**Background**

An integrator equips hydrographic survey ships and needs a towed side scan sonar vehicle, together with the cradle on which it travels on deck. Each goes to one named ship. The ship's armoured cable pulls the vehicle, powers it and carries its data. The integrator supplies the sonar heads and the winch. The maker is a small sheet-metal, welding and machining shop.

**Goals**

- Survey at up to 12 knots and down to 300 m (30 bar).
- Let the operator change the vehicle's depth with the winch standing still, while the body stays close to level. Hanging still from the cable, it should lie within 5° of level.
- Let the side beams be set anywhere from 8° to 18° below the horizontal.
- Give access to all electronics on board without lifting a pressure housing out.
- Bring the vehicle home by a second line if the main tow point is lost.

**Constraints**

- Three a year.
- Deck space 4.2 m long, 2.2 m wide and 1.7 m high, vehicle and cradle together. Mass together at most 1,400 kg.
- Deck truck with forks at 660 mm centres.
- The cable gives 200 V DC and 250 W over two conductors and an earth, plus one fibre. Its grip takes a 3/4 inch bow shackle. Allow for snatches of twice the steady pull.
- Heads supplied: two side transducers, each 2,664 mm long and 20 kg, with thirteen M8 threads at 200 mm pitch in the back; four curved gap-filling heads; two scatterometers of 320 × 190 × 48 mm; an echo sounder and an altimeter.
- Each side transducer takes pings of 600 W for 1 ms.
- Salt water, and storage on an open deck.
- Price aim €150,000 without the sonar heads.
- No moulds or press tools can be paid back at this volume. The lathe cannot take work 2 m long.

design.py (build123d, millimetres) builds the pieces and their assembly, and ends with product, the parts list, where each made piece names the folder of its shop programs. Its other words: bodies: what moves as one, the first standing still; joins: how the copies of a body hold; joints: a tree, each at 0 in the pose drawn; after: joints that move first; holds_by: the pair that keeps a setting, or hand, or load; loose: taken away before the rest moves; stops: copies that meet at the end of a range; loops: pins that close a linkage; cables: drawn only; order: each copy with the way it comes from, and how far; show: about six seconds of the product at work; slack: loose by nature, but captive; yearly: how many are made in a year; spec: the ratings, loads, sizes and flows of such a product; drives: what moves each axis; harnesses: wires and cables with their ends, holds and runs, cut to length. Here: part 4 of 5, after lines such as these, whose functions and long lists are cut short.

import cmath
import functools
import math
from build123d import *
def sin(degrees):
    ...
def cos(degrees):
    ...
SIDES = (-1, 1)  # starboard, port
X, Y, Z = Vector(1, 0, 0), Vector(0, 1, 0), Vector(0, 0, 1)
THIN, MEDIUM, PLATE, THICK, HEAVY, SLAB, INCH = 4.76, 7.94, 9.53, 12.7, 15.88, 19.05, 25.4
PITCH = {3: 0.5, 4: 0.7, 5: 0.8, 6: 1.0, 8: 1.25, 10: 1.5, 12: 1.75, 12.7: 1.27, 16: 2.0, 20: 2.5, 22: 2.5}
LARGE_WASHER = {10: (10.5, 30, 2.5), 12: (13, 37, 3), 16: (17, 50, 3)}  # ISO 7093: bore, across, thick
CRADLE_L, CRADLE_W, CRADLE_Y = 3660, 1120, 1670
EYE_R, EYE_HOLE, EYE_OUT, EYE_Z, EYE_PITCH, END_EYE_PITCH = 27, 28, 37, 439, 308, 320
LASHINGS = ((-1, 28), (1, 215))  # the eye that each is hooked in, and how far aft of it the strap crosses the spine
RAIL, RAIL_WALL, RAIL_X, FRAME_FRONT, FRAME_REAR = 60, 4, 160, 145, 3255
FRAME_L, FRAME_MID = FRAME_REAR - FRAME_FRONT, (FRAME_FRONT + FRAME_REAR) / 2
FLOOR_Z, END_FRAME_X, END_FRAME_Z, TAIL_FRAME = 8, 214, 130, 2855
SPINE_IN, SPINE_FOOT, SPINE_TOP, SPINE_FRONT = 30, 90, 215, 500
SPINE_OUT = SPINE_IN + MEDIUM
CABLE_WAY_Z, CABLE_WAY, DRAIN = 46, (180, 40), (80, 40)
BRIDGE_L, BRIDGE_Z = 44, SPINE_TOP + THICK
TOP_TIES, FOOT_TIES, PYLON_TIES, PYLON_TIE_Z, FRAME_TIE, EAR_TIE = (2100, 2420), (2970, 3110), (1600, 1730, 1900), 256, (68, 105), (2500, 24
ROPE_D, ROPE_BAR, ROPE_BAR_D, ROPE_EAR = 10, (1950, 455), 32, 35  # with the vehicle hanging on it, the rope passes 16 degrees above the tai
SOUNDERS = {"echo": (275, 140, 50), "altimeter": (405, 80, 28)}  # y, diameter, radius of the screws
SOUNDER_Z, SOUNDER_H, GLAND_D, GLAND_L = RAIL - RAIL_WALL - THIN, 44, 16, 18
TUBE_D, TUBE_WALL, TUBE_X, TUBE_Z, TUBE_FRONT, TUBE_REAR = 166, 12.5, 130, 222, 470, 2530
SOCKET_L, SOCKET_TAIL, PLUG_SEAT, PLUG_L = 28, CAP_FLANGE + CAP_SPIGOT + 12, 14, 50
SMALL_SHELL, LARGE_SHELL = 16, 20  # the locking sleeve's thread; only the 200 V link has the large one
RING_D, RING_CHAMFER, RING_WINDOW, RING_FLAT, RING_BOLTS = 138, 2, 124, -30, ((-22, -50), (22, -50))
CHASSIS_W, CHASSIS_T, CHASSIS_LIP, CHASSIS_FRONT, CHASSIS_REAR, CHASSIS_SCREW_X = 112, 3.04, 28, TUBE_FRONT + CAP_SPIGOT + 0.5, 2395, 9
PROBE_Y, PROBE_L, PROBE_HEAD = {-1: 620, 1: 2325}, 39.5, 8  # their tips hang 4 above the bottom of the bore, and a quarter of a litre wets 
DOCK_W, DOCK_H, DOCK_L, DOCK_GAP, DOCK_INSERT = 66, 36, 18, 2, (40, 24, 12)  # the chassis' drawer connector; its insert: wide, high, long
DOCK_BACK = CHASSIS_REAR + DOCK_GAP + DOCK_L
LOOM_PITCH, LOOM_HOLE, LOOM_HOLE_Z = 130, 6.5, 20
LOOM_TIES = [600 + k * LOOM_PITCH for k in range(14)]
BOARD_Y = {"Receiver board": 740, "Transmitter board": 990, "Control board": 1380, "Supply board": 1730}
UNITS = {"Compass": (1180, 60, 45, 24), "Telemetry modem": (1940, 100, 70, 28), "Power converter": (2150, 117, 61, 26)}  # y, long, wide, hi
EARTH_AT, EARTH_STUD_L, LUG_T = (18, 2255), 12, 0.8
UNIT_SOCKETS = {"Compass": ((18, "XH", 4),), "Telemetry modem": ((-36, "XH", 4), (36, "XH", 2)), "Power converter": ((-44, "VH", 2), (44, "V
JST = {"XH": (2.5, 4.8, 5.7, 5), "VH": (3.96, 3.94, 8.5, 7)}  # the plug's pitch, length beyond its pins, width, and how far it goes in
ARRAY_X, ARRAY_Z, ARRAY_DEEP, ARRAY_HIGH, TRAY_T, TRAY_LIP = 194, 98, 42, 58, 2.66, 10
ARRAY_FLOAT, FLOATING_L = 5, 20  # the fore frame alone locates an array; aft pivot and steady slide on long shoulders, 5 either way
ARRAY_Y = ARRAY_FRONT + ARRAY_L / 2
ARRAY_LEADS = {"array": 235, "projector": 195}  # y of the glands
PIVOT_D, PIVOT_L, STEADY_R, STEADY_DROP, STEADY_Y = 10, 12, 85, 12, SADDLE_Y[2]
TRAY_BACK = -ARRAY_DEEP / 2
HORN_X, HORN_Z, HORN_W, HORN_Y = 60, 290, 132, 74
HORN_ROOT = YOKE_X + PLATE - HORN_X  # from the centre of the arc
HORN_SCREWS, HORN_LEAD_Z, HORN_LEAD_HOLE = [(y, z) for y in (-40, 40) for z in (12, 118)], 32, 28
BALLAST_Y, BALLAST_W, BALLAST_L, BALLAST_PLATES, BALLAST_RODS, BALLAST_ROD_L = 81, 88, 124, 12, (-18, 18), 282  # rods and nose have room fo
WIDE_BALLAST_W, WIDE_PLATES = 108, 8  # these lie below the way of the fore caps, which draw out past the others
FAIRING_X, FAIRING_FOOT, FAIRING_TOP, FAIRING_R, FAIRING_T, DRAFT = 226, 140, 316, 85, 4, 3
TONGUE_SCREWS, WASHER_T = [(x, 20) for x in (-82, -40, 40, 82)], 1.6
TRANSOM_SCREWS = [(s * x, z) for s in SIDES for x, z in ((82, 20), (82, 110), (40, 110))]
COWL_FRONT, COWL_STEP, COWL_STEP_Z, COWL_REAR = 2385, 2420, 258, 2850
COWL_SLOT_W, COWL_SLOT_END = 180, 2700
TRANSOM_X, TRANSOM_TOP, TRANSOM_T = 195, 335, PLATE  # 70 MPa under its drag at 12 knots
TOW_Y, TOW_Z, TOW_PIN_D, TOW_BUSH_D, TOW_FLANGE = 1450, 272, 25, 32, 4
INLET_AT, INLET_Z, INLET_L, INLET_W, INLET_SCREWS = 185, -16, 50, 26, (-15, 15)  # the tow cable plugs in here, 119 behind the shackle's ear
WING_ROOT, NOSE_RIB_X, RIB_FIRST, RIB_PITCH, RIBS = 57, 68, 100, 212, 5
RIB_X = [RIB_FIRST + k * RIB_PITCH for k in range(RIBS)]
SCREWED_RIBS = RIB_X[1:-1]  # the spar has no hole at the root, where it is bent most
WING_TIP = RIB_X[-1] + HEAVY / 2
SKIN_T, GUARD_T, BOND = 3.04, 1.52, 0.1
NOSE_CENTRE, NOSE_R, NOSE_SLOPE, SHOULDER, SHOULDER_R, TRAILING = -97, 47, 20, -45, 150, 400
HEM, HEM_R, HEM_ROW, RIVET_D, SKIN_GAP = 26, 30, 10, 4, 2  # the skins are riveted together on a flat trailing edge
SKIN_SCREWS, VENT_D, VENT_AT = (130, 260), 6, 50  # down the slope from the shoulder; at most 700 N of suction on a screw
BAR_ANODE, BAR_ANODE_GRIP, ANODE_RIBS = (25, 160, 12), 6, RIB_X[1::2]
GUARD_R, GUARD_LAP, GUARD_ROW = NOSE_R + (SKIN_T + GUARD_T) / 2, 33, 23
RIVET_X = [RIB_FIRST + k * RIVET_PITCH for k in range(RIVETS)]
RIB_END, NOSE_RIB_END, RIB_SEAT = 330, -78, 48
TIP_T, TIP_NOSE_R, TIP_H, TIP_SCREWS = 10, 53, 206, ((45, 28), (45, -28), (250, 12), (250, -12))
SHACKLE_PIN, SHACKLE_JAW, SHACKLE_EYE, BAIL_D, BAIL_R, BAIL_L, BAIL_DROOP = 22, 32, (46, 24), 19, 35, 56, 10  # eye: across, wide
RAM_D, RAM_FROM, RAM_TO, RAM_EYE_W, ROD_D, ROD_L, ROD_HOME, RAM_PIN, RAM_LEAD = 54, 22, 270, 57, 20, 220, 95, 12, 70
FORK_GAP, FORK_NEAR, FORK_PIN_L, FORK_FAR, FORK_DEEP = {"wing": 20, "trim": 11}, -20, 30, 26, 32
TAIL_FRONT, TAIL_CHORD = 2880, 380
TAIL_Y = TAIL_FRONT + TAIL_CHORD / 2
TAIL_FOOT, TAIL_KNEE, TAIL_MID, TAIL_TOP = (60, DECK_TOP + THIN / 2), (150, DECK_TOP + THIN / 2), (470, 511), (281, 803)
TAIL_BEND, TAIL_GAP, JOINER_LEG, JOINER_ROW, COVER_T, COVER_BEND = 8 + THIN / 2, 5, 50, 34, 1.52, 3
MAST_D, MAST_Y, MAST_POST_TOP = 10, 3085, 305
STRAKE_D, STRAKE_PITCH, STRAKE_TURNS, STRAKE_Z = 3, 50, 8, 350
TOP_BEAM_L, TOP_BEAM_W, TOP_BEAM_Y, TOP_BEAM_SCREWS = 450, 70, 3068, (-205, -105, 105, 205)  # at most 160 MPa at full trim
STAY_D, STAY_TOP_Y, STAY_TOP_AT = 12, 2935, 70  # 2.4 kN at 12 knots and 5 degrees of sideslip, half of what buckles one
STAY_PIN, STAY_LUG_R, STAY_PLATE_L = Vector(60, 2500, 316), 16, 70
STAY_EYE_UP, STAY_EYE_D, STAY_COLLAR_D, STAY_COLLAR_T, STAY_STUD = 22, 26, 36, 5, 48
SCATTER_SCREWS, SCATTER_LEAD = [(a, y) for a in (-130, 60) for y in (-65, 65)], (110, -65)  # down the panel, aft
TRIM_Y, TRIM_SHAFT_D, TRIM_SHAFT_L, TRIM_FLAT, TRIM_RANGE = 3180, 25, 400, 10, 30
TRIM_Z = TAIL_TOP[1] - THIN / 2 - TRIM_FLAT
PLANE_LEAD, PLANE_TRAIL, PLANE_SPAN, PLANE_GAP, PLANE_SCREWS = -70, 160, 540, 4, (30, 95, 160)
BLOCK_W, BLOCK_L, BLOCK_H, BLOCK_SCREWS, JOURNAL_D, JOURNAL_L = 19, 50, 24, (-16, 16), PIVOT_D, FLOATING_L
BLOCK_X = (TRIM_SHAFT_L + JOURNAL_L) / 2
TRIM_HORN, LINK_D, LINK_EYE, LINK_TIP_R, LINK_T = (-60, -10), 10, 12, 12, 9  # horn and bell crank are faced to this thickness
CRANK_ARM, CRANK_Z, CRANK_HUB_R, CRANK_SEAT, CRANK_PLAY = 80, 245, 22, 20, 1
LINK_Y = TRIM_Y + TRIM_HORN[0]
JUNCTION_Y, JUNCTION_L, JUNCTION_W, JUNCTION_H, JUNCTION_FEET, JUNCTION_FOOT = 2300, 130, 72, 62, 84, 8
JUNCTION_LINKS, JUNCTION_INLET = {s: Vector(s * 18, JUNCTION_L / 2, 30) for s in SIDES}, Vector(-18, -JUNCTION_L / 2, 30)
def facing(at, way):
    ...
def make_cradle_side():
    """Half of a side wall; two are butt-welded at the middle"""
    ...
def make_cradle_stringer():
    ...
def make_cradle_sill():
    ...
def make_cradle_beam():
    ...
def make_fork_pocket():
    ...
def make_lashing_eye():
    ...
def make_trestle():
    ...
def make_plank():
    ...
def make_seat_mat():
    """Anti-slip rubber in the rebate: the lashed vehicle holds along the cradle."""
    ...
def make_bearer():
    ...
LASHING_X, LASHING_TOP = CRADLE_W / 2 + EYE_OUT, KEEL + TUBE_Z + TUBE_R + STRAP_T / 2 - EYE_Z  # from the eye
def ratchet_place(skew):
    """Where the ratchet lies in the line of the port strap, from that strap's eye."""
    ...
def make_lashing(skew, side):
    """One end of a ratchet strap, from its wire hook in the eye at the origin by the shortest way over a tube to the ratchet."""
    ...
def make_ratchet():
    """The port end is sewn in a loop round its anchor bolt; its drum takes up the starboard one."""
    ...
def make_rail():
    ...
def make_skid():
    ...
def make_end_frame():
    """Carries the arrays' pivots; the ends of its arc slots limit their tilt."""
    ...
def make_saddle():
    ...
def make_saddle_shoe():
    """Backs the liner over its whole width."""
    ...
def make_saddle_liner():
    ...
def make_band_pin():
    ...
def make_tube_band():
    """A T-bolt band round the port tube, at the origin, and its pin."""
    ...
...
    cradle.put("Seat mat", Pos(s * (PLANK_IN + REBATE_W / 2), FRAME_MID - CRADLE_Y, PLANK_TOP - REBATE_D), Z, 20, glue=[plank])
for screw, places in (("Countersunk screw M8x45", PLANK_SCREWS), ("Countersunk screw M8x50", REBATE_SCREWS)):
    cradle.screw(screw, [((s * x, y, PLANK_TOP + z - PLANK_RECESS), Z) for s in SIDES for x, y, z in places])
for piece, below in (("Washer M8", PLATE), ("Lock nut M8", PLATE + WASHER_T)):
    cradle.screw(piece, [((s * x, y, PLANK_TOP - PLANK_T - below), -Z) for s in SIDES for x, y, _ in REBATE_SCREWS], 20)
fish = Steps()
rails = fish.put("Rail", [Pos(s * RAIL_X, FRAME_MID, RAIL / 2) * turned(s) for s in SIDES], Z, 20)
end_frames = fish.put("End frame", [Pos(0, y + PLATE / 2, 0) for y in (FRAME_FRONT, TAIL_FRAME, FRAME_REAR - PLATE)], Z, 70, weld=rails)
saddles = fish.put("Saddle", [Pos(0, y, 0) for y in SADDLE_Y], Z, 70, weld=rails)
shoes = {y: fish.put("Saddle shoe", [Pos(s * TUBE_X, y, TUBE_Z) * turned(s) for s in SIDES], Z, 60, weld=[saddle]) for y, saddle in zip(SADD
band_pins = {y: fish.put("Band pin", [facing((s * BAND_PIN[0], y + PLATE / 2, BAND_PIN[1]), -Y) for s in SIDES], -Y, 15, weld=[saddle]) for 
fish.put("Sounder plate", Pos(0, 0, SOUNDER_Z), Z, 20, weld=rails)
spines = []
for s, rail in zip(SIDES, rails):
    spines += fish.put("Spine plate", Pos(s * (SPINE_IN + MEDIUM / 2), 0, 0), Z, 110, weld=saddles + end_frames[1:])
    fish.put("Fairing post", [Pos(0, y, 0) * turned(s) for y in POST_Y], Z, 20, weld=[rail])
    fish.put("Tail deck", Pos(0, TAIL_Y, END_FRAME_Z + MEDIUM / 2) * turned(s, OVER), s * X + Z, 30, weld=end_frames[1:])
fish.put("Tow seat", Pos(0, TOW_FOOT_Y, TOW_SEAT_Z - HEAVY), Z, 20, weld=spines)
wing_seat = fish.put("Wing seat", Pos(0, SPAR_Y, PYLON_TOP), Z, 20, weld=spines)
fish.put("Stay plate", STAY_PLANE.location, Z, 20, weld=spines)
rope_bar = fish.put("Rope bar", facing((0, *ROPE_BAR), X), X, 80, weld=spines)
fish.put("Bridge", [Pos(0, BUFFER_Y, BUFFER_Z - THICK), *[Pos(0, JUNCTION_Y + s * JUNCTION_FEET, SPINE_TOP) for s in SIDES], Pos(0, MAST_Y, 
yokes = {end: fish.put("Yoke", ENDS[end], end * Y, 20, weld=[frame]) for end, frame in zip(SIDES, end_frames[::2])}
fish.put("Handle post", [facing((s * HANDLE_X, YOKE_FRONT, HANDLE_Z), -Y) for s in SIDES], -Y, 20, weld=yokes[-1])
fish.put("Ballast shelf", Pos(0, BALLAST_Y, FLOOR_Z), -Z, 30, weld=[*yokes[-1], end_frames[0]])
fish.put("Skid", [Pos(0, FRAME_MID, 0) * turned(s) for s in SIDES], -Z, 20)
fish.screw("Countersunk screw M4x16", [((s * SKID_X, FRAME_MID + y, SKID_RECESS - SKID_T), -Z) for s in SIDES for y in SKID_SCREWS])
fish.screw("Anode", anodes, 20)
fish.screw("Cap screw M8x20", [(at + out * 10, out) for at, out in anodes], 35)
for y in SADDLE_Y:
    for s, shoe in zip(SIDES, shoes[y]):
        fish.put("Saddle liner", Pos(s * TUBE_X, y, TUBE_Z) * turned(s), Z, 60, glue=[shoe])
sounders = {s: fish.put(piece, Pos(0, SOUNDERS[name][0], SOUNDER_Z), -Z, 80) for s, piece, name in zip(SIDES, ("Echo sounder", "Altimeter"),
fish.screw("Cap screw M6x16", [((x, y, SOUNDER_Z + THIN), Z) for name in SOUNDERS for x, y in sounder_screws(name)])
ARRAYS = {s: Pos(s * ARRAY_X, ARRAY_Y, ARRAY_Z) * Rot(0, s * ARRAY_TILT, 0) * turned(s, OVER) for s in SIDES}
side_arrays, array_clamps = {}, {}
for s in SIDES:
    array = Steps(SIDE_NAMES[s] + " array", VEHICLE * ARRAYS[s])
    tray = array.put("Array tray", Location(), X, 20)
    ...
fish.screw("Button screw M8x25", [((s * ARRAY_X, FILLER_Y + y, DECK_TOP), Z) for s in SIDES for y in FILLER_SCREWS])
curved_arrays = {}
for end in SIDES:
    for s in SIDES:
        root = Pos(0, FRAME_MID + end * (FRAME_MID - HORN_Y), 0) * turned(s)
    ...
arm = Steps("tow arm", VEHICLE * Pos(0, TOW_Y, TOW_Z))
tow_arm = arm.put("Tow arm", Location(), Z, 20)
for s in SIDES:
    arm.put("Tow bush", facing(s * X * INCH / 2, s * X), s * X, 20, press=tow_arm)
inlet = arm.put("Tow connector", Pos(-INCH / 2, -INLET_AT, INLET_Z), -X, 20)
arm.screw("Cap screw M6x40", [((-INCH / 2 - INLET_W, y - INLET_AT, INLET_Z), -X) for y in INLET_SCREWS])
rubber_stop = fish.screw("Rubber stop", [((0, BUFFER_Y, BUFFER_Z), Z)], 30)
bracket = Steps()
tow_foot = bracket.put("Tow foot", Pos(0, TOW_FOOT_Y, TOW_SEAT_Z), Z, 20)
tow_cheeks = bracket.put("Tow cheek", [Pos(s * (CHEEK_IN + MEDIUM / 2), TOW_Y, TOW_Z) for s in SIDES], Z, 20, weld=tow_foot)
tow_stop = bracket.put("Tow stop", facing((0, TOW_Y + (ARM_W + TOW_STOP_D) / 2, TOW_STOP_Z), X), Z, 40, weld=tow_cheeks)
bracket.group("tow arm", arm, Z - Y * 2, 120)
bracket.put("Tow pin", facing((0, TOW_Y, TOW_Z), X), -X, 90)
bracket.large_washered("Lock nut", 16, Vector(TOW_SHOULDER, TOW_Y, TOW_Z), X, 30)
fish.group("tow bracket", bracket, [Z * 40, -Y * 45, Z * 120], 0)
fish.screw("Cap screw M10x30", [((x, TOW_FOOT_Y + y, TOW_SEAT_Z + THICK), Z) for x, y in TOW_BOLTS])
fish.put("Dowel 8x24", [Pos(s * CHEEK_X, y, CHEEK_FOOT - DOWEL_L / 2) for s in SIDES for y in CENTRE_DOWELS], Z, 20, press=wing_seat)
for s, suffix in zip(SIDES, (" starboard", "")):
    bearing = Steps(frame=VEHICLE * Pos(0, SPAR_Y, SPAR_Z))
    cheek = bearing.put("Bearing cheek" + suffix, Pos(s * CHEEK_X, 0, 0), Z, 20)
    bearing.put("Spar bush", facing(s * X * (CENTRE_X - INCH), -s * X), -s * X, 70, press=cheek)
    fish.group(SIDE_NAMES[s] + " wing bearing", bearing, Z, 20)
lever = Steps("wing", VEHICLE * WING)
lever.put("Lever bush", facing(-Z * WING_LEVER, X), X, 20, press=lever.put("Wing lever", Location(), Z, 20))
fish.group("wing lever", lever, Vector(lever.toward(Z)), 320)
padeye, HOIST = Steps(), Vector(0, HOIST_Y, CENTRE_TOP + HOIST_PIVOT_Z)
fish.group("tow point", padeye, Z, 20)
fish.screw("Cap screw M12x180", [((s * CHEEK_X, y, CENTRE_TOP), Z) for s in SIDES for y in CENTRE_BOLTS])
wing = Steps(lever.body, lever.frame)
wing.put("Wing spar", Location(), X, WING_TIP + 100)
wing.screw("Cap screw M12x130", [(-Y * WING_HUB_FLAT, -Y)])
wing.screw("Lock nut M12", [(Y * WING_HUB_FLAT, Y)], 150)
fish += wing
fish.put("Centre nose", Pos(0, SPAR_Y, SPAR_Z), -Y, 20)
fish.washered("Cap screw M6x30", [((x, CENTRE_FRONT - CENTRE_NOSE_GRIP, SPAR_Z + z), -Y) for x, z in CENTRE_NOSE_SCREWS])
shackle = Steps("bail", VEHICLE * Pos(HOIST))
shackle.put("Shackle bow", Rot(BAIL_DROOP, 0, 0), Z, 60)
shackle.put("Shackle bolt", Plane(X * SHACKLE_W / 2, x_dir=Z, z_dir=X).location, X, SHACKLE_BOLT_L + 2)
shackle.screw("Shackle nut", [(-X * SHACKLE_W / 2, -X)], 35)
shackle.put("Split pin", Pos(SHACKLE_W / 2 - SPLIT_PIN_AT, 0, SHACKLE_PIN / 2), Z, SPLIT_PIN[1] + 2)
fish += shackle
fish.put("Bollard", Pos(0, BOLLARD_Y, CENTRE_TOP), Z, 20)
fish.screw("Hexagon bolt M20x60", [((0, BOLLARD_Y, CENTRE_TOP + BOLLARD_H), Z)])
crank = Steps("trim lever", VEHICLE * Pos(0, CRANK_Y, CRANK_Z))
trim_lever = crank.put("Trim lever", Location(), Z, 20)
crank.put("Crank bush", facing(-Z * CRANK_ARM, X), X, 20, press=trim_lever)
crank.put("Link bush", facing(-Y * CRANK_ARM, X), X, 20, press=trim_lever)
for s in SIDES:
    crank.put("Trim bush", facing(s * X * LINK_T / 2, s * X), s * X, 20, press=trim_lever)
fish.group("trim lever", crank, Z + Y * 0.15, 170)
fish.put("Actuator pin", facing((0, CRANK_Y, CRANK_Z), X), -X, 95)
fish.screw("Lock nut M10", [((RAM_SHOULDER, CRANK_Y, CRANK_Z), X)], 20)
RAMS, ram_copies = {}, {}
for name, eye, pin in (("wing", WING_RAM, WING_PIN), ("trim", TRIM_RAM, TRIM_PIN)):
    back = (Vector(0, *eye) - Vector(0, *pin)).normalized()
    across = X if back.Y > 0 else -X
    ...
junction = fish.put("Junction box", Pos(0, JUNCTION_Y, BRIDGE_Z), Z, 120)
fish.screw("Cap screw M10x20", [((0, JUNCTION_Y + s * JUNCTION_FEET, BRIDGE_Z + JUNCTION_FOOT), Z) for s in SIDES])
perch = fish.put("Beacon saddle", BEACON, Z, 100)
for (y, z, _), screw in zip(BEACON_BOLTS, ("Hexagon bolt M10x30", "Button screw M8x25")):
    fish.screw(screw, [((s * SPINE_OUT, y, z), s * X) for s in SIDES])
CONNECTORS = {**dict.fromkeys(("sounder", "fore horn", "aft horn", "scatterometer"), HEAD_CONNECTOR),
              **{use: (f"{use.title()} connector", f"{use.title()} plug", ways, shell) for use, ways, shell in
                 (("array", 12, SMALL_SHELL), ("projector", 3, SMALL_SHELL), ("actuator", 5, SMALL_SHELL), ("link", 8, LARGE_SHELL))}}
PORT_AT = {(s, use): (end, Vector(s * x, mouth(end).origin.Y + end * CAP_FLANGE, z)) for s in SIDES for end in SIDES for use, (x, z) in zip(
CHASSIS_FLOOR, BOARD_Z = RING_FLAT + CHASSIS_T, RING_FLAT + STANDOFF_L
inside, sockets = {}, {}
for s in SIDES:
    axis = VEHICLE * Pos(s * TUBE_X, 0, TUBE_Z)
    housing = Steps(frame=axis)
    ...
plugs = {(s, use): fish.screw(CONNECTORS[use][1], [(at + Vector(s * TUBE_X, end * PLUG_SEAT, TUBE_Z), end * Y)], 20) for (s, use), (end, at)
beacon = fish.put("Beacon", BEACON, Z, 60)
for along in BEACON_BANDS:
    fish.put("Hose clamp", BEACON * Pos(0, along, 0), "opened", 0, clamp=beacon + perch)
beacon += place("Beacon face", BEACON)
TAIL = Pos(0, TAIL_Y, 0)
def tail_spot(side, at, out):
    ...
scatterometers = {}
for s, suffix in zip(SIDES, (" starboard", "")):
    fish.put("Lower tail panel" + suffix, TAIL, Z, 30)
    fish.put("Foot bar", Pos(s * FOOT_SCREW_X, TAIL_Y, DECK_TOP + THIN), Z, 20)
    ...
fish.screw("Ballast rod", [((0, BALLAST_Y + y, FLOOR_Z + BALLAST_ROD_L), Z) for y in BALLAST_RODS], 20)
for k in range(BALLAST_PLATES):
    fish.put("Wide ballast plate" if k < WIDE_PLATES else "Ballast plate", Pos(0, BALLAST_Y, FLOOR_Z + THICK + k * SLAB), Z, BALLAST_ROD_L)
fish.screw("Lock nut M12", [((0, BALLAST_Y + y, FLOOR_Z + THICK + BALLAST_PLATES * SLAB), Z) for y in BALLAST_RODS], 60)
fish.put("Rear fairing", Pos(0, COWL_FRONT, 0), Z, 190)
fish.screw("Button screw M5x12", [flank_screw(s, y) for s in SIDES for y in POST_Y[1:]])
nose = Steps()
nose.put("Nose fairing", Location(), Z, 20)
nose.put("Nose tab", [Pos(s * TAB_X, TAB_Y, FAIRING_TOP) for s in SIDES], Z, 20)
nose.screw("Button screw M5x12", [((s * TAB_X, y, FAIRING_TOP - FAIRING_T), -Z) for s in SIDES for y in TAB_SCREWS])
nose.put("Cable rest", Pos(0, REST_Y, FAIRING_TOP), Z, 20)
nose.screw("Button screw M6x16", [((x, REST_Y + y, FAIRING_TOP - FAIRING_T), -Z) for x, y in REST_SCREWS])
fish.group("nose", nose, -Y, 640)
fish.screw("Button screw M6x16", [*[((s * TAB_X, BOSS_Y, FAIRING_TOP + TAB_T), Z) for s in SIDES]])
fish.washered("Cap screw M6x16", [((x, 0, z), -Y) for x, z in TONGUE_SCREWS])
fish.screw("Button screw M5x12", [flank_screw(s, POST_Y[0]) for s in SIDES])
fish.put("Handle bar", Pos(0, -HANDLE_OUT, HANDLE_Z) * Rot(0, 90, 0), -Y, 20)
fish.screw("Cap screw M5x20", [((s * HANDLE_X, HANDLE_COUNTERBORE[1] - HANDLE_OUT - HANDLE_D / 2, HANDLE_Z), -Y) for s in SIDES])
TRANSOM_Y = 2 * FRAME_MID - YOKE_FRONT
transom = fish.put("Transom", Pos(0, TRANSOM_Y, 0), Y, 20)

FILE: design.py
fish.washered("Cap screw M6x20", [((x, TRANSOM_Y + TRANSOM_T, z), Y) for x, z in TRANSOM_SCREWS])


# Upper tail
def bolt_corner(side, cover, before, corner, after):
    rows = [tail_spot(side, *p) for toward in (before, after) for p in panel_row(corner, toward)]
    fish.put(cover, TAIL * turned(side), rows[0][1] + rows[-1][1], 20)
    fish.screw("Button screw M8x25", [(at + out * COVER_T, out) for at, out in rows])
    fish.screw("Lock nut M8", [(at - out * 2 * THIN, -out) for at, out in rows], 16)


upper_panels = []
for s in SIDES:
    foot, top, out = (Vector(s * p.X, p.Y, p.Z) for p in (STAY_PIN, STAY_TOP, STAY_OUT))
    ends = (foot, STAY_PLANE.z_dir), (top, s * out.cross(top - foot).normalized())
    fish.link(SIDE_NAMES[s] + " stay", "Side stay", STAY_D, ends, STAY_PLANE.y_dir, 40)
    fish.put("Stay eye", Plane(top + out * STAY_EYE_UP, x_dir=out.cross(ends[1][1]), z_dir=-out).location, out, 40)
    fish.pin(STAY_D, *ends[0], Y * 70, Z * 90)
    fish.pin(STAY_D, *ends[1])
    fish.put("Side joiner", TAIL * turned(s), Y, TAIL_CHORD + 10)
    up = Vector(s * (TAIL_TOP[0] - TAIL_MID[0]), 0, TAIL_TOP[1] - TAIL_MID[1])
    upper_panels += fish.put("Upper tail panel", Plane((s * TAIL_MID[0], TAIL_Y, TAIL_MID[1]), x_dir=up, z_dir=up.cross(Y)).location, out, 40)
    bolt_corner(s, "Side cover", *SIDE_CORNER)
    fish.large_washered("Lock nut", STAY_D, top + out * (STAY_EYE_UP + THIN), out, 30)
    fish.put("Top joiner", TAIL * turned(s), -Z - s * X, 20)
link, LINK_ENDS = Steps("push rod"), [(Vector(0, LINK_Y, z), -X) for z in (CRANK_Z, TRIM_Z + TRIM_HORN[1])]
link.link("push rod", "Push rod", LINK_D, LINK_ENDS, Z + Y * 0.05, 100)
link.pin(LINK_D, *LINK_ENDS[0], X * 30)
fish += link
mast, under = Steps(), Vector(0, MAST_Y, TAIL_TOP[1] - THIN / 2 - THICK)
centre_stay = mast.put("Centre stay", Pos(0, MAST_Y, MAST_FOOT), Z, 20)
mast.put("Nut M10", Pos(0, MAST_Y, MAST_POST_TOP + THICK), -Z, MAST_THREAD)
mast.put("Nut M10", facing(under - Z * LARGE_WASHER[MAST_D][2], -Z), Z, MAST_THREAD)
mast.put("Large washer M10", facing(under, -Z), Z, MAST_THREAD)
mast.put("Strake cord", Pos(0, MAST_Y, STRAKE_Z), "wound", 0, tie=centre_stay)
fish.group("centre stay", mast, Z, 20)

# The tail's top is built on the bench, with the trim plane hung in it
trim = Steps("trim planes", VEHICLE * Pos(0, TRIM_Y, TRIM_Z))
trim_horn = trim.put("Trim horn", Location(), (0, *TRIM_HORN), 20, weld=trim.put("Trim shaft", Location(), Z, 20))
trim.put("Link bush", facing((0, *TRIM_HORN), X), X, 20, press=trim_horn)
trim_plane = trim.put("Trim plane", Pos(0, 0, TRIM_FLAT), Z, 20)
trim.screw("Button screw M6x16", [((s * x, 0, TRIM_FLAT + THIN), Z) for s in SIDES for x in PLANE_SCREWS])
for s in SIDES:
    trim.put("Trim block", Pos(s * BLOCK_X, 0, 0), s * X, 20, "vehicle")
    trim.screw("Shoulder screw 10x20", [(s * X * (TRIM_SHAFT_L / 2 + JOURNAL_L), s * X)], JOURNAL_L + 15)
top_panel = trim.put("Top tail panel", Pos(-TAIL_TOP[0], TAIL_Y - TRIM_Y, TAIL_TOP[1] - TRIM_Z), Z, 20, "vehicle")
trim.screw("Button screw M5x20", [((s * BLOCK_X, y, TRIM_FLAT + THIN), Z) for s in SIDES for y in BLOCK_SCREWS], body="vehicle")
trim.put("Top beam", Pos(0, TOP_BEAM_Y - TRIM_Y, TRIM_FLAT), -Z, 20, "vehicle")
trim.screw("Button screw M6x16", [((x, TOP_BEAM_Y - TRIM_Y, TRIM_FLAT + THIN), Z) for x in TOP_BEAM_SCREWS], body="vehicle")
fish.group("tail top", trim, Z, 60)
for s in SIDES:
    bolt_corner(s, "Top cover", *TOP_CORNER)
fish.large_washered("Nut", MAST_D, under + Z * (THICK + THIN), Z, 20)
link = Steps(link.body)
link.pin(LINK_D, *LINK_ENDS[1], -Z * 40, aside=[-Z * 40])
fish += link

# Wing halves: the ribs go on the spar, which jigs them, and leading edge and skins are screwed down on them.
# Jointing compound lies between stainless and aluminium, and seals every screw
wing = Steps(wing.body, wing.frame)
for s in SIDES:
    for x in RIB_X:
        wing.put("Wing rib", Pos(s * x, 0, 0), s * X, WING_TIP - x + 20)
    wing.screw("Cap screw M8x20", [((s * x, 0, -RIB_SEAT), -Z) for x in SCREWED_RIBS], 40)
    half = Steps(wing.body, wing.frame * turned(s, OVER))
    edge, nose_screws = Steps(half.body, half.frame), [(at, out) for at, out in guard_screws() if not out.Z]
    edge.put("Leading edge", Location(), Z, 20)
    edge.put("Nose rib", Pos(NOSE_RIB_X, 0, 0), Y, 70)
    edge.screw("Button screw M4x10", nose_screws[:1])
    half.group(SIDE_NAMES[s] + " leading edge", edge, -Y, 70)
    half.screw("Button screw M4x10", nose_screws[1:])
    for side, skin in zip(SIDES, ("Wing skin starboard", "Wing skin")):
        half.put(skin, Location(), (0, cos(NOSE_SLOPE), side * sin(NOSE_SLOPE)), GUARD_LAP + 10)
        zincs = [(x, along) for x in ANODE_RIBS for along in SKIN_SCREWS if side == -s]
        half.screw("Button screw M4x10", [skin_point(side, x, along) for x in RIB_X for along in SKIN_SCREWS if (x, along) not in zincs])
        if zincs:
            seats = [skin_point(side, x, sum(SKIN_SCREWS) / 2) for x in ANODE_RIBS]
            half.put("Bar anode", [Plane(at, x_dir=X, z_dir=out).location for at, out in seats], seats[0][1], 20)
            half.screw("Button screw M4x16", [skin_point(side, *at, SKIN_T / 2 + BAR_ANODE_GRIP) for at in zincs])
    half.screw("Button screw M4x10", [(at, out) for at, out in guard_screws() if out.Z])
    half.screw("Button screw M3x6", guard_stitches())
    half.screw("Rivet 4x6", [((x, TRAILING - HEM_ROW, 3), Z) for x in RIVET_X], 12)
    half.put("Tip plate", Pos(WING_TIP, 0, 0), X, 20)
    half.screw("Countersunk screw M6x20", [((WING_TIP + TIP_T, y, z), X) for y, z in TIP_SCREWS])
    wing += half
fish += wing

ORDER = Steps("cradle", Location())
ORDER.group("cradle", cradle, Z, 20)
ORDER.group("vehicle", fish, Z, 40)
LASHING_AT = {}
for where, (k, skew) in zip(("Fore", "Aft"), LASHINGS):
    eye_y = CRADLE_Y + k * EYE_PITCH
    ratchet = ORDER.put("Ratchet", Pos(LASHING_X, eye_y, EYE_Z) * ratchet_place(skew), Z, 30, f"{where} port strap".lower())
    for s in SIDES:
        name = f"{where} {SIDE_NAMES[s]} strap"
        LASHING_AT[name] = s, (s * LASHING_X, eye_y, EYE_Z)
        strap = ORDER.put(name, Pos(LASHING_AT[name][1]), "threaded", 0, name.lower())
    join("linked", strap, ratchet)


# ---------------------------------------------------------------- Wiring

POWER, FEED, LINE, SYNC = ["+24V", "GND"], ["+200V", "RETURN"], ["LINE_A", "LINE_B"], ["SYNC_A", "SYNC_B"]
BUS, COMPASS_BUS, LEAK = [*POWER, "BUS_A", "BUS_B"], ["+12V", "GND", "BUS_A", "BUS_B"], ["LEAK", "GND"]
HEAD, SYNC_LINK = [*BUS, *SYNC], [*SYNC, "GND"]
SUPPLY_LINK = [*HEAD, "+12V", "LEAK"]
SONAR_LINK = [*HEAD, "ENABLE", "PING_A", "PING_B"]
RECEIVER_LINK = SONAR_LINK[:-2]
DRIVE = ["MOTOR_A", "MOTOR_B", "GND", "POT", "POSITION"]
PROJECTOR, ECHOES = ["TX_A", "TX_B", "GND"], ["PREAMP", "GND", *[f"RX{k + 1}" for k in range(8)], "GND"]  # the last of each is its screen's drain wire
COLOURS = ("red", "black", "white", "blue", "orange", "brown", "violet", "grey", "pink", "white-red", "white-black")
HARNESSES = []


def cores(nets, amps):
    """Pin to pin; the first two carry the current."""
    return [[net, str(k + 1), str(k + 1), "green-yellow" if net == "PE" else COLOURS[k], amps if k < 2 else 0.05] for k, net in enumerate(nets)]


def wires(nets, first, second, gauge, amps, skip=(0, 0)):
    return [[net, f"{first}.{int(a) + skip[0]}", f"{second}.{int(b) + skip[1]}", f"AWG{gauge} PTFE {colour}", load] for net, a, b, colour, load in cores(nets, amps)]


def multicore(nets, first, second, mm2, amps, skip=0, kind="twisted-pair"):
    return {"kind": f"{len(nets)}x{mm2} {kind} cable", "from": first, "to": second, "cores": [[net, a, str(int(b) + skip), *rest] for net, a, b, *rest in cores(nets, amps)]}


def fused(outlet, nets=HEAD):
    return [f"OUT{outlet}>+24V", *nets[1:]]


def twisted(*stops):
    return {"via": list(stops), "cover": "twisted"}


def wire_housing(s):
    """The looms on one chassis. Places count from the tube's axis."""
    side = SIDE_NAMES[s]

    def at(x, y, z):
        return spot(s * TUBE_X + x, y, TUBE_Z + z)

    def board(name, number):
        return {"board": inside[s, name + " board"][0], "ref": f"J{number}", "keyed": "by its place in the loom"}

    def unit(name, which):
        (y, _, _, high), (along, series, pins) = UNITS[name], UNIT_SOCKETS[name][which]
        return {"on": inside[s, name][0], "by": f"JST {series} {pins}", "at": at(0, y + along, CHASSIS_FLOOR + high + JST[series][3]), "out": way(Z), "row": way(X)}

    def leads(use):
        end, face = PORT_AT[s, use]
        tail = face - end * Y * SOCKET_TAIL
        ways = CONNECTORS[use][2]
        pins = {str(k + 1): at(*tail + Vector(cos(360 * k / ways), 0, sin(360 * k / ways)) * 3.4) for k in range(ways)}
        return {"on": sockets[s, use][0], "by": "lead", "at": at(*tail), "out": way(-end * Y), "pins": pins}

    def crimped(end):
        """A housing on a bulkhead connector's leads goes on once these are through the cap."""
        return {**end, "fitted_in_place": True}

    def cups(half, kind):
        """The solder cups behind one half of the dock; like numbers meet."""
        y, out = (DOCK_BACK, Y) if half == "socket" else (CHASSIS_REAR - DOCK_L, -Y)
        x, count, rows, pitch = {"power": (11, 8, 4, 5), "signal": (-11, 17, 6, 3)}[kind]
        middle = ((count - 1) // rows / 2, (rows - 1) / 2)
        pins = {str(k + 1): at(x + (k // rows - middle[0]) * pitch, y, (k % rows - middle[1]) * pitch) for k in range(count)}
        return {"on": inside[s, "Dock " + half][0], "by": "solder", "at": at(x, y, 0), "out": way(out), "pins": pins}

    def probe(end):
        return {"on": inside[s, "Leak probe"][end > 0], "by": "lead", "at": at(0, PROBE_Y[end], CHASSIS_FLOOR + PROBE_HEAD), "out": way(Z), "row": way(Y), "pitch": 2}

    def along(aft, fore):
        """From tie to tie on the chassis' lip."""
        return [stop for k in range(aft, fore - 1, -1) for stop in (LOOM_PITCH + 1, f"t{k}")][1:]

    def loom(name, lip, ends, runs, *groups, after=f"@{side} chassis", **more):
        stops = [stop for run in runs for stop in (run["via"] if isinstance(run, dict) else run)]
        holds = {f"t{k}": {"tie": inside[s, "Chassis"][0], "at": at(lip * (CHASSIS_W / 2 - CHASSIS_T - 3.5), y, RING_FLAT + CHASSIS_LIP - 2), "along": way(Y)}
                 for k, y in enumerate(LOOM_TIES) if f"t{k}" in stops}
        HARNESSES.append({"name": f"{side} {name}", "after": after, "ends": ends, "holds": holds, "runs": runs, "wires": [w for group in groups for w in group], **more})

    # Power, motor and projector run along one lip, and all signals along the other
    loom("power loom", 1,
         {"power": cups("plug", "power"), "in": unit("Power converter", 1), "out": unit("Power converter", 0), "supply": board("Supply", 1), "drive": board("Control", 2),
          "earth": {"on": inside[s, "Earth stud"][0], "by": "ring M4", "at": at(*EARTH_AT, CHASSIS_FLOOR), "out": way(Y), "row": way(Z)}},
         [twisted("power", 105, *along(13, 7), 95, "drive"), twisted("t10", 135, "supply"), twisted("t13", 130, "in"),
          twisted("out", 110, "t11"), ["t13", 60, "earth"]],
         wires(FEED, "power", "in", 20, 0.6), [["PE", "power.3", "earth.1", "AWG18 PTFE green-yellow"]], wires(DRIVE, "drive", "power", 22, 2.1, (0, 3)),
         wires(["+24V>VIN", "GND"], "out", "supply", 18, 4.3), after=inside[s, "Dock plug"][0])
    loom("aft loom", -1,
         {"signal": cups("plug", "signal"), "line": unit("Telemetry modem", 1), "j3": board("Supply", 3), "j4": board("Supply", 4), "j6": board("Supply", 6), "probe": probe(1)},
         [twisted("signal", 100, *along(13, 9)), twisted("t11", 95, "line"), ["t9", 82, "j3"], ["t9", 90, "j4"],
          twisted("t9", 100, "j6"), twisted("t13", 80, "probe")],
         wires(LINE, "line", "signal", 26, 0.05), wires(SYNC_LINK, "j6", "signal", 26, 0.05, (0, 2)), wires(LEAK, "j6", "probe", 26, 0.05, (3, 0)),
         cables=[multicore(fused(2), "j3", "signal", 0.14, 0.3, 5), multicore(fused(3), "j4", "signal", 0.14, 0.3, 11)], after=inside[s, "Dock plug"][0])
    loom("aft leads", 0,
         {"link": leads("link"), "ram": leads("actuator"), "horn": leads("aft horn"), "scat": leads("scatterometer"),
          "power": cups("socket", "power"), "signal": cups("socket", "signal")},
         [twisted("link", 85 + 5 * s, "power"), twisted("ram", 85, "power"), twisted("link", 85 - 5 * s, "signal"), twisted("horn", 83 - 7 * s, "signal"), twisted("scat", 83 + 7 * s, "signal")],
         wires(FEED, "link", "power", 20, 0.6), [["PE", "link.3", "power.3", "AWG18 PTFE green-yellow"]], wires(DRIVE, "ram", "power", 22, 2.1, (0, 3)),
         wires([*LINE, *SYNC_LINK], "link", "signal", 24, 0.05, (3, 0)), wires(HEAD, "horn", "signal", 24, 0.3, (0, 5)), wires(HEAD, "scat", "signal", 24, 0.3, (0, 11)),
         after=f"@{side} dock")
    loom("supply link", -1, {"a": board("Supply", 5), "b": board("Control", 1)}, [twisted("a", 80, *along(8, 7), 100, "b")], wires(SUPPLY_LINK, "a", "b", 20, 3.3))
    for name, first, route, second, nets, amps in (
            ("modem lead", board("Supply", 2), [152], unit("Telemetry modem", 0), fused(1, BUS), 0.2),
            ("compass lead", board("Control", 3), [155], unit("Compass", 0), COMPASS_BUS, 0.05),
            ("transmitter link", board("Control", 4), [108, *along(5, 4), 106], board("Transmitter", 1), SONAR_LINK, 1.1),
            ("receiver link", board("Transmitter", 2), [156], board("Receiver", 1), RECEIVER_LINK, 0.8)):
        loom(name, -1, {"a": first, "b": second}, [["a", *route, "b"]], cables=[multicore(nets, "a", "b", 0.25, amps)])
    loom("fore loom", -1,
         {"horn": leads("fore horn"), "sounder": leads("sounder"), "j3": crimped(board("Receiver", 3)), "j4": crimped(board("Receiver", 4))},
         [twisted("j3", 60, *along(1, 0), 115 + 10 * s, "horn"), twisted("j4", 80, "t1"), twisted("t0", 115 - 10 * s, "sounder")],
         wires(fused(1), "j3", "horn", 24, 0.3), wires(fused(2), "j4", "sounder", 24, 0.35))
    loom("projector lead", 1, {"a": crimped(board("Transmitter", 3)), "b": leads("projector")}, [twisted("a", 90, *along(2, 0), 115 - 25 * s, "b")], wires(PROJECTOR, "a", "b", 20, 0.5))
    loom("echo lead", 0, {"a": crimped(board("Receiver", 2)), "b": leads("array")}, [["a", 195, "b"]],
         cables=[multicore(ECHOES, "a", "b", 0.14, 0.05, kind="screened")])
    loom("leak lead", 0, {"a": board("Receiver", 5), "b": probe(-1)}, [twisted("a", 75, "b")], wires(LEAK, "a", "b", 26, 0.05), after=inside[s, "Leak probe"][1])


def tie(copy, at, along=Y):
    return {"tie": copy, "at": spot(at), "along": way(along)}


def moulded(copy, at, out):
    return {"on": copy, "by": "mould", "at": spot(at), "out": way(out)}


def wire_sensors(s):
    """The polyurethane cables of one side, each moulded into its unit and plugged into a cap. x counts outward."""
    def by(x, y, z):
        return spot(s * x, y, z)

    def cable(use, unit, route, nets, mm2, amps, after=last_wet[-1]):
        end, face = PORT_AT[s, use]
        _, _, ways, shell = CONNECTORS[use]
        plug = {"on": sockets[s, use][0], "drawn": plugs[s, use][0], "by": f"{'M23' if shell == LARGE_SHELL else 'M17'} {ways}", "after": last_wet[-1],
                "keyed": "by shell and number of pins; like plugs are wired alike",
                "at": spot(face + Vector(s * TUBE_X, end * (PLUG_SEAT + PLUG_L), TUBE_Z)), "out": way(end * Y)}
        holds = {f"t{k}": stop for k, stop in enumerate(route) if isinstance(stop, dict)}
        HARNESSES.append({"name": f"{SIDE_NAMES[s]} {use} cable", "after": after, "ends": {"unit": unit, "plug": plug}, "holds": holds,
                          "runs": [["unit", *[f"t{k}" if isinstance(stop, dict) else stop for k, stop in enumerate(route)], "plug"]],
                          "cables": [{"kind": f"{len(nets)}x{mm2} screened cable", "from": "unit", "to": "plug", "cores": cores(nets, amps)}]})

    spine, on_top, inner_face = spines[s > 0], SPINE_IN + MEDIUM / 2, SPINE_IN - 3.5
    for use, route, nets, mm2 in (("array", [295, by(85, 235, 160), by(80, 300, 222)], ECHOES, 0.25), ("projector", [335, by(108, 195, 150), by(135, 230, 210), by(170, 310, 224)], PROJECTOR, 0.75)):
        gland = Plane(ARRAYS[s] * Pos(TRAY_BACK + TRAY_T - GLAND_L, ARRAY_LEADS[use] - ARRAY_Y, 0))
        cable(use, moulded(side_arrays[s][0], gland.origin, -gland.x_dir), route, nets, mm2, 0.5)
    sounder_y = SOUNDERS["echo" if s < 0 else "altimeter"][0]
    cable("sounder", moulded(sounders[s][0], (0, sounder_y, SOUNDER_Z + GLAND_L), Z), [348 + 22 * s, by(55, 285, 225), by(104, 330, 259)], HEAD, 0.25, 0.35)
    root = Vector(s * (HORN_X + HORN_ROOT + 0.5), 0, HORN_LEAD_Z)
    cable("fore horn", moulded(curved_arrays[-1, s][0], root + Y * HORN_Y, -s * X),
          [140, tie(end_frames[0], (s * FRAME_TIE[0], FRAME_FRONT - 3.2, FRAME_TIE[1]), Z), 385, by(95, 175, 225), by(146, 300, 264)], HEAD, 0.25, 0.3)
    cable("aft horn", moulded(curved_arrays[1, s][0], root + Y * (2 * FRAME_MID - HORN_Y), -s * X),
          [270, by(60, FRAME_REAR, CABLE_WAY_Z), tie(spine, (s * on_top, FOOT_TIES[1], SPINE_FOOT - 3.2)), 141, tie(spine, (s * on_top, FOOT_TIES[0], SPINE_FOOT - 3.2)),
           445, by(60, TAIL_FRAME, CABLE_WAY_Z + 10), by(80, 2730, 150)], HEAD, 0.25, 0.3)
    at, out = tail_spot(s, *scatter_point(*SCATTER_LEAD, THIN / 2 - GLAND_L))
    cable("scatterometer", moulded(scatterometers[s][0], at, -out), [475, by(195, 2980, 290), by(174, COWL_REAR, 245)], HEAD, 0.25, 0.3)
    cable("link", moulded(junction[0], JUNCTION_LINKS[s] + Vector(0, JUNCTION_Y + GLAND_L, BRIDGE_Z), Y),
          [120, tie(spine, (s * (SPINE_IN - 4.3), *EAR_TIE)), 345, by(22, 2610, 245), by(65, 2675, 252)], [*FEED, "PE", *LINE, *SYNC_LINK], 0.5, 0.6)
    ram = "wing" if s < 0 else "trim"
    elbow = moulded(ram_copies[ram][0], RAMS[ram].from_local_coords((0, 15 - RAM_LEAD, RAM_D / 2 + 9)), RAMS[ram].y_dir)
    first, second = (tie(spine, (s * inner_face, y, SPINE_TOP - 6)) for y in TOP_TIES)
    route = [160, first, 330, second, 520, by(20, 2650, 215), by(85, 2730, 235)] if s < 0 else [350, by(45, 2770, 240)]
    cable("actuator", elbow, route, DRIVE, 0.5, 2.1, after=junction[0])


for s in SIDES:
    wire_housing(s)
    wire_sensors(s)

HARNESSES.append({
    "name": "tow jumper", "after": junction[0],
    "ends": {"box": moulded(junction[0], JUNCTION_INLET + Vector(0, JUNCTION_Y - GLAND_L, BRIDGE_Z), -Y),
             "tow": moulded(inlet[0], (-(INCH + INLET_W) / 2, TOW_Y - INLET_AT + INLET_L / 2 + GLAND_L, TOW_Z + INLET_Z), Y)},
    "holds": {f"t{k}": tie(spines[0], at) for k, at in enumerate([*[(-SPINE_OUT - 4.8, y, PYLON_TIE_Z) for y in PYLON_TIES], (-SPINE_IN - MEDIUM / 2, TOP_TIES[0], SPINE_TOP + 4.8)])},
    "runs": [{"via": ["box", 135, "t3", 225, "t2", 171, "t1", 131, "t0", 315, spot(-45, TOW_Y, TOW_Z), "tow"], "cover": "sleeve"}],
    "cables": [{"kind": "3x0.75 cable", "from": "tow", "to": "box", "cores": cores([*FEED, "PE"], 1.2)}, {"kind": "fibre", "d": 3, "from": "tow", "to": "box"}]})

# The safety rope is 12-strand HMPE that breaks at 95 kN. At sea it is shackled to a second grip on the cable, and brings the vehicle home tail up;
CABLES = [{"d": ROPE_D, "finish": "black plastic", "through": [
    ["vehicle", spot(Vector(0, *ROPE_BAR) + Vector(0, cos(30), sin(30)) * ROPE_BAR_D / 2), way(3 * Y + Z)], ["vehicle", spot(0, 2210, 490), way(Y)],
    ["vehicle", spot(0, 2500, 424), way(2 * Y - Z)], ["vehicle", spot(0, COWL_SLOT_END + 30, FAIRING_TOP + ROPE_D / 2), way(Y)]]}]

def copies(piece, shape):
    return [at * shape for at in PLACES[piece]]


if __name__ == "__main__":
    assembly = Compound(children=[
        *copies("Cradle sill", make_cradle_sill()),  # Cradle sill
        *copies("Fork pocket", make_fork_pocket()),  # Fork pocket
        *copies("Cradle side", make_cradle_side()),  # Cradle side
        *copies("Cradle stringer", make_cradle_stringer()),  # Cradle stringer
        *copies("Cradle beam", make_cradle_beam()),  # Cradle beam
        *copies("Lashing eye", make_lashing_eye()),  # Lashing eye
        *copies("Trestle", make_trestle()),  # Trestle
        *copies("Bearer", make_bearer()),  # Bearer
        *copies("Wood screw 6x50", make_wood_screw()),  # Wood screw 6x50
        *copies("Plank", make_plank()),  # Plank
        *copies("Seat mat", make_seat_mat()),  # Seat mat
        *copies("Countersunk screw M8x45", make_countersunk_screw(8, 45)),  # Countersunk screw M8x45
        *copies("Countersunk screw M8x50", make_countersunk_screw(8, 50)),  # Countersunk screw M8x50
        *copies("Washer M8", make_washer(8.4, 16, 1.6)),  # Washer M8
        *copies("Lock nut M8", make_nut(8, 6.8, 2.4)),  # Lock nut M8
        *copies("Rail", make_rail()),  # Rail
        *copies("End frame", make_end_frame()),  # End frame
        *copies("Saddle", make_saddle()),  # Saddle
        *copies("Saddle shoe", make_saddle_shoe()),  # Saddle shoe
        *copies("Band pin", make_band_pin()),  # Band pin
        *copies("Sounder plate", make_sounder_plate()),  # Sounder plate
        *copies("Spine plate", make_spine_plate()),  # Spine plate
        *copies("Tow seat", make_tow_seat()),  # Tow seat
        *copies("Tow foot", make_tow_foot()),  # Tow foot
        *copies("Tow cheek", make_tow_cheek()),  # Tow cheek
        *copies("Cap screw M10x30", make_cap_screw(10, 30)),  # Cap screw M10x30
        *copies("Fairing post", make_fairing_post()),  # Fairing post
        *copies("Tail deck", make_tail_deck()),  # Tail deck
        *copies("Tow stop", make_tow_stop()),  # Tow stop
        *copies("Wing seat", make_wing_seat()),  # Wing seat
        *copies("Stay plate", make_stay_plate()),  # Stay plate
        *copies("Rope bar", make_rope_bar()),  # Rope bar
        *copies("Bridge", make_bridge()),  # Bridge
        *copies("Yoke", make_yoke()),  # Yoke
        *copies("Handle post", make_handle_post()),  # Handle post
        *copies("Ballast shelf", make_ballast_shelf()),  # Ballast shelf
        *copies("Skid", make_skid()),  # Skid
        *copies("Countersunk screw M4x16", make_countersunk_screw(4, 16)),  # Countersunk screw M4x16
        *copies("Anode", make_anode()),  # Anode
        *copies("Cap screw M8x20", make_cap_screw(8, 20)),  # Cap screw M8x20
        *copies("Saddle liner", make_saddle_liner()),  # Saddle liner
        *copies("Echo sounder", make_sounder("echo")),  # Echo sounder
        *copies("Altimeter", make_sounder("altimeter")),  # Altimeter
        *copies("Cap screw M6x16", make_cap_screw(6, 16)),  # Cap screw M6x16
        *copies("Array tray", make_array_tray()),  # Array tray
        *copies("Array quadrant", make_array_quadrant()),  # Array quadrant
        *copies("Array steady", make_array_steady()),  # Array steady
        *copies("Side transducer", make_side_transducer()),  # Side transducer
        *copies("Button screw M8x12", make_button_screw(8, 12)),  # Button screw M8x12
        *copies("Shoulder screw 10x12", make_shoulder_screw(PIVOT_D, PIVOT_L, 8, 13)),  # Shoulder screw 10x12
        *copies("Rail filler", make_rail_filler()),  # Rail filler
        *copies("Button screw M8x25", make_button_screw(8, 25)),  # Button screw M8x25
        *copies("Horn web", make_horn_web()),  # Horn web
        *copies("Horn cheek", make_horn_cheek()),  # Horn cheek
        *copies("Horn flange", make_horn_flange()),  # Horn flange
        *copies("Horn tip", make_horn_tip()),  # Horn tip
        *copies("Curved transducer", make_curved_transducer()),  # Curved transducer
        *copies("Horn insert", make_horn_insert()),  # Horn insert
        *copies("Button screw M8x20", make_button_screw(8, 20)),  # Button screw M8x20
        *copies("Tow arm", make_tow_arm()),  # Tow arm
        *copies("Tow bush", make_tow_bush()),  # Tow bush
        *copies("Tow connector", make_tow_connector()),  # Tow connector
        *copies("Cap screw M6x40", make_cap_screw(6, 40)),  # Cap screw M6x40
        *copies("Rubber stop", make_rubber_stop()),  # Rubber stop
        *copies("Tow pin", make_tow_pin()),  # Tow pin
        *copies("Large washer M16", make_washer(*LARGE_WASHER[16])),  # Large washer M16
        *copies("Lock nut M16", make_nut(16, 14.8, 4.8)),  # Lock nut M16
        *copies("Dowel 8x24", make_dowel()),  # Dowel 8x24
        *copies("Bearing cheek starboard", make_bearing_cheek_starboard()),  # Bearing cheek starboard
        *copies("Bearing cheek", make_bearing_cheek()),  # Bearing cheek
        *copies("Spar bush", make_spar_bush()),  # Spar bush
        *copies("Wing lever", make_wing_lever()),  # Wing lever
        *copies("Lever bush", make_plain_bush(RAM_PIN, 15)),  # Lever bush
        *copies("Wing spar", make_wing_spar()),  # Wing spar
        *copies("Cap screw M12x130", make_cap_screw(12, 130)),  # Cap screw M12x130
        *copies("Lock nut M12", make_nut(12, 10.8, 3.6)),  # Lock nut M12
        *copies("Lifting plate", make_lifting_plate()),  # Lifting plate
        *copies("Cap screw M12x180", make_cap_screw(12, 180)),  # Cap screw M12x180
        *copies("Centre nose", make_centre_nose()),  # Centre nose
        *copies("Washer M6", make_washer(6.4, 12, WASHER_T)),  # Washer M6
        *copies("Cap screw M6x30", make_cap_screw(6, 30)),  # Cap screw M6x30
        *copies("Tow lug", make_tow_lug()),  # Tow lug
        *copies("Lug bush", make_lug_bush()),  # Lug bush
        *copies("Shackle bow", make_shackle_bow()),  # Shackle bow
        *copies("Shackle bolt", make_shackle_bolt()),  # Shackle bolt
        *copies("Shackle nut", make_nut(SHACKLE_PIN, SHACKLE_NUT)),  # Shackle nut
        *copies("Split pin", make_split_pin()),  # Split pin
        *copies("Bollard", make_bollard()),  # Bollard
        *copies("Hexagon bolt M20x60", make_hexagon_bolt(20, 60)),  # Hexagon bolt M20x60
        *copies("Trim bush", make_trim_bush()),  # Trim bush
        *copies("Trim lever", make_trim_lever()),  # Trim lever
        *copies("Trim shaft", make_trim_shaft()),  # Trim shaft
        *copies("Crank bush", make_plain_bush(RAM_PIN, 8)),  # Crank bush
        *copies("Link bush", make_plain_bush(LINK_D, 8)),  # Link bush
        *copies("Wing actuator", make_actuator()),  # Wing actuator
        *copies("Wing actuator rod", make_actuator_rod("wing")),  # Wing actuator rod
        *copies("Shoulder screw 12x30", make_shoulder_screw(RAM_PIN, FORK_PIN_L, 10, 16)),  # Shoulder screw 12x30
        *copies("Actuator pin", make_actuator_pin()),  # Actuator pin
        *copies("Lock nut M10", make_nut(10, 8.4, 3)),  # Lock nut M10
        *copies("Trim actuator", make_actuator()),  # Trim actuator
        *copies("Trim actuator rod", make_actuator_rod("trim")),  # Trim actuator rod
        *copies("Junction box", make_junction_box()),  # Junction box
        *copies("Cap screw M10x20", make_cap_screw(10, 20)),  # Cap screw M10x20
        *copies("Beacon saddle", make_beacon_saddle()),  # Beacon saddle
        *copies("Hexagon bolt M10x30", make_hexagon_bolt(10, 30)),  # Hexagon bolt M10x30
        *copies("Pressure tube", make_pressure_tube()),  # Pressure tube
        *copies("Tab boss", make_tab_boss()),  # Tab boss
        *copies("Stop lug", make_stop_lug()),  # Stop lug
        *copies("End cap", make_end_cap()),  # End cap
        *copies("O ring", make_o_ring()),  # O ring
        *copies("Bulkhead connector", make_bulkhead_connector()),  # Bulkhead connector
        *copies("Array connector", make_bulkhead_connector()),  # Array connector
        *copies("Projector connector", make_bulkhead_connector()),  # Projector connector
        *copies("Actuator connector", make_bulkhead_connector()),  # Actuator connector
        *copies("Link connector", make_bulkhead_connector(LARGE_SHELL)),  # Link connector
        *copies("Guide ring", make_guide_ring()),  # Guide ring
        *copies("Cap screw M6x25", make_cap_screw(6, 25)),  # Cap screw M6x25
        *copies("Chassis", make_chassis()),  # Chassis
        *copies("Standoff", make_standoff()),  # Standoff
        *copies("Earth stud", make_earth_stud()),  # Earth stud
        *copies("Receiver board", make_board()),  # Receiver board
        *copies("Transmitter board", make_board()),  # Transmitter board
        *copies("Control board", make_board()),  # Control board
        *copies("Supply board", make_board()),  # Supply board
        *copies("Compass", make_unit("Compass")),  # Compass
        *copies("Telemetry modem", make_unit("Telemetry modem")),  # Telemetry modem
        *copies("Power converter", make_unit("Power converter")),  # Power converter
        *copies("Cap screw M3x6", make_cap_screw(3, 6)),  # Cap screw M3x6
        *copies("Lock nut M4", make_nut(4, 3.2, 1.8)),  # Lock nut M4
        *copies("Button screw M4x10", make_button_screw(4, 10)),  # Button screw M4x10
        *copies("Countersunk screw M6x20", make_countersunk_screw(6, 20)),  # Countersunk screw M6x20
        *copies("Purge plug", make_purge_plug()),  # Purge plug
        *copies("Relief valve", make_relief_valve()),  # Relief valve
        *copies("Dock plug", make_dock_plug()),  # Dock plug
        *copies("Dock socket", make_dock_socket()),  # Dock socket
        *copies("Dock bracket", make_dock_bracket()),  # Dock bracket
        *copies("Cap screw M6x12", make_cap_screw(6, 12)),  # Cap screw M6x12
        *copies("Leak probe", make_leak_probe()),  # Leak probe
        *copies("Cap screw M5x25", make_cap_screw(5, 25)),  # Cap screw M5x25
        *copies("Tube band", make_tube_band()),  # Tube band
        *copies("Cable plug", make_cable_plug()),  # Cable plug
        *copies("Array plug", make_cable_plug()),  # Array plug
        *copies("Projector plug", make_cable_plug()),  # Projector plug
        *copies("Actuator plug", make_cable_plug()),  # Actuator plug
        *copies("Link plug", make_cable_plug(LARGE_SHELL)),  # Link plug
        *copies("Beacon", make_beacon()),  # Beacon
        *copies("Hose clamp", make_hose_clamp()),  # Hose clamp
        *copies("Beacon face", make_beacon_face()),  # Beacon face
        *copies("Lower tail panel starboard", make_lower_tail_panel_starboard()),  # Lower tail panel starboard
        *copies("Scatterometer starboard", make_scatterometer(-1)),  # Scatterometer starboard
        *copies("Button screw M8x16", make_button_screw(8, 16)),  # Button screw M8x16
        *copies("Lower tail panel", make_lower_tail_panel()),  # Lower tail panel
        *copies("Foot bar", make_foot_bar()),  # Foot bar
        *copies("Scatterometer", make_scatterometer(1)),  # Scatterometer
        *copies("Trim plane", make_trim_plane()),  # Trim plane
        *copies("Trim horn", make_trim_horn()),  # Trim horn
        *copies("Trim block", make_trim_block()),  # Trim block
        *copies("Button screw M5x20", make_button_screw(5, 20)),  # Button screw M5x20
        *copies("Push rod", make_push_rod()),  # Push rod
        *copies("Fork end M10", make_fork_end(LINK_D)),  # Fork end M10
        *copies("Shoulder screw 10x20", make_shoulder_screw(PIVOT_D, FLOATING_L, 8, 13)),  # Shoulder screw 10x20
        *copies("Button screw M6x16", make_button_screw(6, 16)),  # Button screw M6x16
        *copies("Ballast rod", make_ballast_rod()),  # Ballast rod
        *copies("Wide ballast plate", make_ballast_plate(WIDE_BALLAST_W)),  # Wide ballast plate
        *copies("Ballast plate", make_ballast_plate(BALLAST_W)),  # Ballast plate
        *copies("Rear fairing", make_rear_fairing()),  # Rear fairing
        *copies("Button screw M5x12", make_button_screw(5, 12)),  # Button screw M5x12
        *copies("Nose fairing", make_nose_fairing()),  # Nose fairing
        *copies("Nose tab", make_nose_tab()),  # Nose tab
        *copies("Cable rest", make_cable_rest()),  # Cable rest
        *copies("Handle bar", make_handle_bar()),  # Handle bar
        *copies("Cap screw M5x20", make_cap_screw(5, 20)),  # Cap screw M5x20
        *copies("Transom", make_transom()),  # Transom
        *copies("Cap screw M6x20", make_cap_screw(6, 20)),  # Cap screw M6x20
        *copies("Nut M10", make_nut(10, 8.4)),  # Nut M10
        *copies("Side joiner", make_side_joiner()),  # Side joiner
        *copies("Side cover", make_side_cover()),  # Side cover
        *copies("Top cover", make_top_cover()),  # Top cover
        *copies("Upper tail panel", make_upper_tail_panel()),  # Upper tail panel
        *copies("Top joiner", make_top_joiner()),  # Top joiner
        *copies("Side stay", make_side_stay()),  # Side stay
        *copies("Fork end M12", make_fork_end(STAY_D)),  # Fork end M12
        *copies("Nut M12", make_nut(12, 10.8)),  # Nut M12
        *copies("Shoulder screw 12x25", make_shoulder_screw(STAY_D, 25, 10, 16)),  # Shoulder screw 12x25
        *copies("Stay eye", make_stay_eye()),  # Stay eye
        *copies("Large washer M12", make_washer(*LARGE_WASHER[12])),  # Large washer M12
        *copies("Large washer M10", make_washer(*LARGE_WASHER[10])),  # Large washer M10
        *copies("Centre stay", make_centre_stay()),  # Centre stay
        *copies("Strake cord", make_strake_cord()),  # Strake cord
        *copies("Top beam", make_top_beam()),  # Top beam
        *copies("Top tail panel", make_top_tail_panel()),  # Top tail panel
        *copies("Wing skin starboard", make_wing_skin_starboard()),  # Wing skin starboard
        *copies("Wing rib", make_wing_rib()),  # Wing rib
        *copies("Nose rib", make_nose_rib()),  # Nose rib
        *copies("Bar anode", make_bar_anode()),  # Bar anode
        *copies("Button screw M4x16", make_button_screw(4, 16)),  # Button screw M4x16
        *copies("Rivet 4x6", make_rivet(6)),  # Rivet 4x6
        *copies("Leading edge", make_leading_edge()),  # Leading edge
        *copies("Button screw M3x6", make_button_screw(3, 6)),  # Button screw M3x6
        *copies("Tip plate", make_tip_plate()),  # Tip plate
        *copies("Wing skin", make_wing_skin()),  # Wing skin
        *copies("Ratchet", make_ratchet()),  # Ratchet
        *copies("Fore starboard strap", make_lashing(LASHINGS[0][1], -1)),  # Fore starboard strap
        *copies("Fore port strap", make_lashing(LASHINGS[0][1], 1)),  # Fore port strap
        *copies("Aft starboard strap", make_lashing(LASHINGS[1][1], -1)),  # Aft starboard strap
        *copies("Aft port strap", make_lashing(LASHINGS[1][1], 1)),  # Aft port strap
    ])


# ---------------------------------------------------------------- The product

STEEL, STAINLESS, SHEET_ALLOY, ALLOY, ACETAL = "mild steel S235", "stainless steel 316", "aluminium 5052-H32", "aluminium 6061-T6", "acetal (POM)"
BLACK, YELLOW, BRIGHT = "#141416 paint", "#f0c814", "stainless steel"
MADE = {
    (STEEL, BLACK): ["Cradle side", "Cradle stringer", "Cradle sill", "Cradle beam", "Fork pocket", "Lashing eye", "Trestle"],
    ("pine", "teak"): ["Plank", "Bearer"],  # pine, oiled to the colour of teak
    (STAINLESS, BLACK): ["Rail", "End frame", "Tail deck", "Array tray", "Array quadrant", "Array steady", "Centre stay", "Push rod"],
    (STAINLESS, BRIGHT): ["Saddle", "Band pin", "Spine plate", "Bridge", "Yoke", "Fairing post", "Sounder plate", "Pressure tube", "Stop lug", "End cap", "Tab boss",
                          "Horn cheek", "Horn web", "Horn flange", "Horn tip", "Nose tab", "Handle bar", "Handle post", "Tow cheek", "Tow stop", "Tow arm", "Tow pin",
                          "Wing seat", "Bearing cheek", "Lifting plate", "Bollard", "Wing spar", "Wing lever", "Leading edge", "Actuator pin",
                          "Ballast shelf", "Ballast plate", "Wide ballast plate", "Side stay", "Stay plate", "Stay eye", "Trim shaft", "Trim lever", "Trim horn",
                          "Saddle shoe", "Rope bar", "Bearing cheek starboard", "Tow seat", "Tow foot", "Tow lug"],
    (STAINLESS, "#565c70 paint"): ["Trim plane"],  # like its shaft, as no anode reaches them
    (SHEET_ALLOY, BLACK): ["Transom"],
    (SHEET_ALLOY, "#565c70 paint"): ["Lower tail panel", "Lower tail panel starboard", "Upper tail panel", "Top tail panel"],
    (SHEET_ALLOY, YELLOW + " paint"): ["Wing skin", "Wing skin starboard"],
    (SHEET_ALLOY, "aluminium"): ["Chassis", "Dock bracket", "Side joiner", "Top joiner", "Side cover", "Top cover"],
    (ALLOY, "aluminium"): ["Guide ring", "Wing rib", "Nose rib", "Foot bar"],
    (ALLOY, "#565c70 paint"): ["Top beam"],
    ("phenolic laminate", "#4a3020 plastic"): ["Tow bush", "Lug bush"],
    (ACETAL, "black plastic"): ["Cable rest", "Beacon saddle", "Spar bush", "Trim bush", "Trim block"],
    (ACETAL, "dark grey plastic"): ["Tip plate"],
    ("HDPE", "black plastic"): ["Skid", "Rail filler"],
    ("ASA", YELLOW + " plastic"): ["Nose fairing", "Rear fairing", "Horn insert"],
    ("ASA", "black plastic"): ["Centre nose"],
    ("rubber CR", "black rubber"): ["Saddle liner", "Seat mat"],
    ("FR4", "green"): list(BOARD_Y),
}


def thread(male, size, start, end):
    return {"male": male, "d": size, "pitch": PITCH[size], "from": list(start), "to": list(end)}


def bought(name, material, finish, grams, *threads):
    return {"bought": name, "material": material, "finish": finish, "grams": grams, **({"threads": list(threads)} if threads else {})}


STANDARDS = {"Cap screw": "ISO4762", "Button screw": "ISO7380", "Countersunk screw": "ISO10642", "Hexagon bolt": "ISO4017",
             "Wood screw": "WOOD", "Nut": "ISO4032", "Lock nut": "ISO10511", "Washer": "ISO7089", "Dowel": "ISO2338"}
RAM_FORCE, RAM_SPEED, RAM_STROKE = {"wing": 3000, "trim": 1500}, {"wing": 7, "trim": 15}, {"wing": (-84, 6), "trim": (-36, 34)}  # one case, two gearings
ACTUATORS = {name: f"subsea linear actuator 24 V 50 W, oil-filled, self-locking screw, limit switches, double rod seal, position potentiometer, "
                   f"{RAM_FORCE[name]} N, {RAM_SPEED[name]} mm/s, stroke {RAM_STROKE[name][1] - RAM_STROKE[name][0]}" for name in RAMS}
SHACKLE = "a forged bow shackle 3/4 inch, bolt type, super duplex stainless, 7 t"
DOCK = "blind-mate drawer connector, 8 power and 17 signal contacts, earth first, 300 V 5 A"
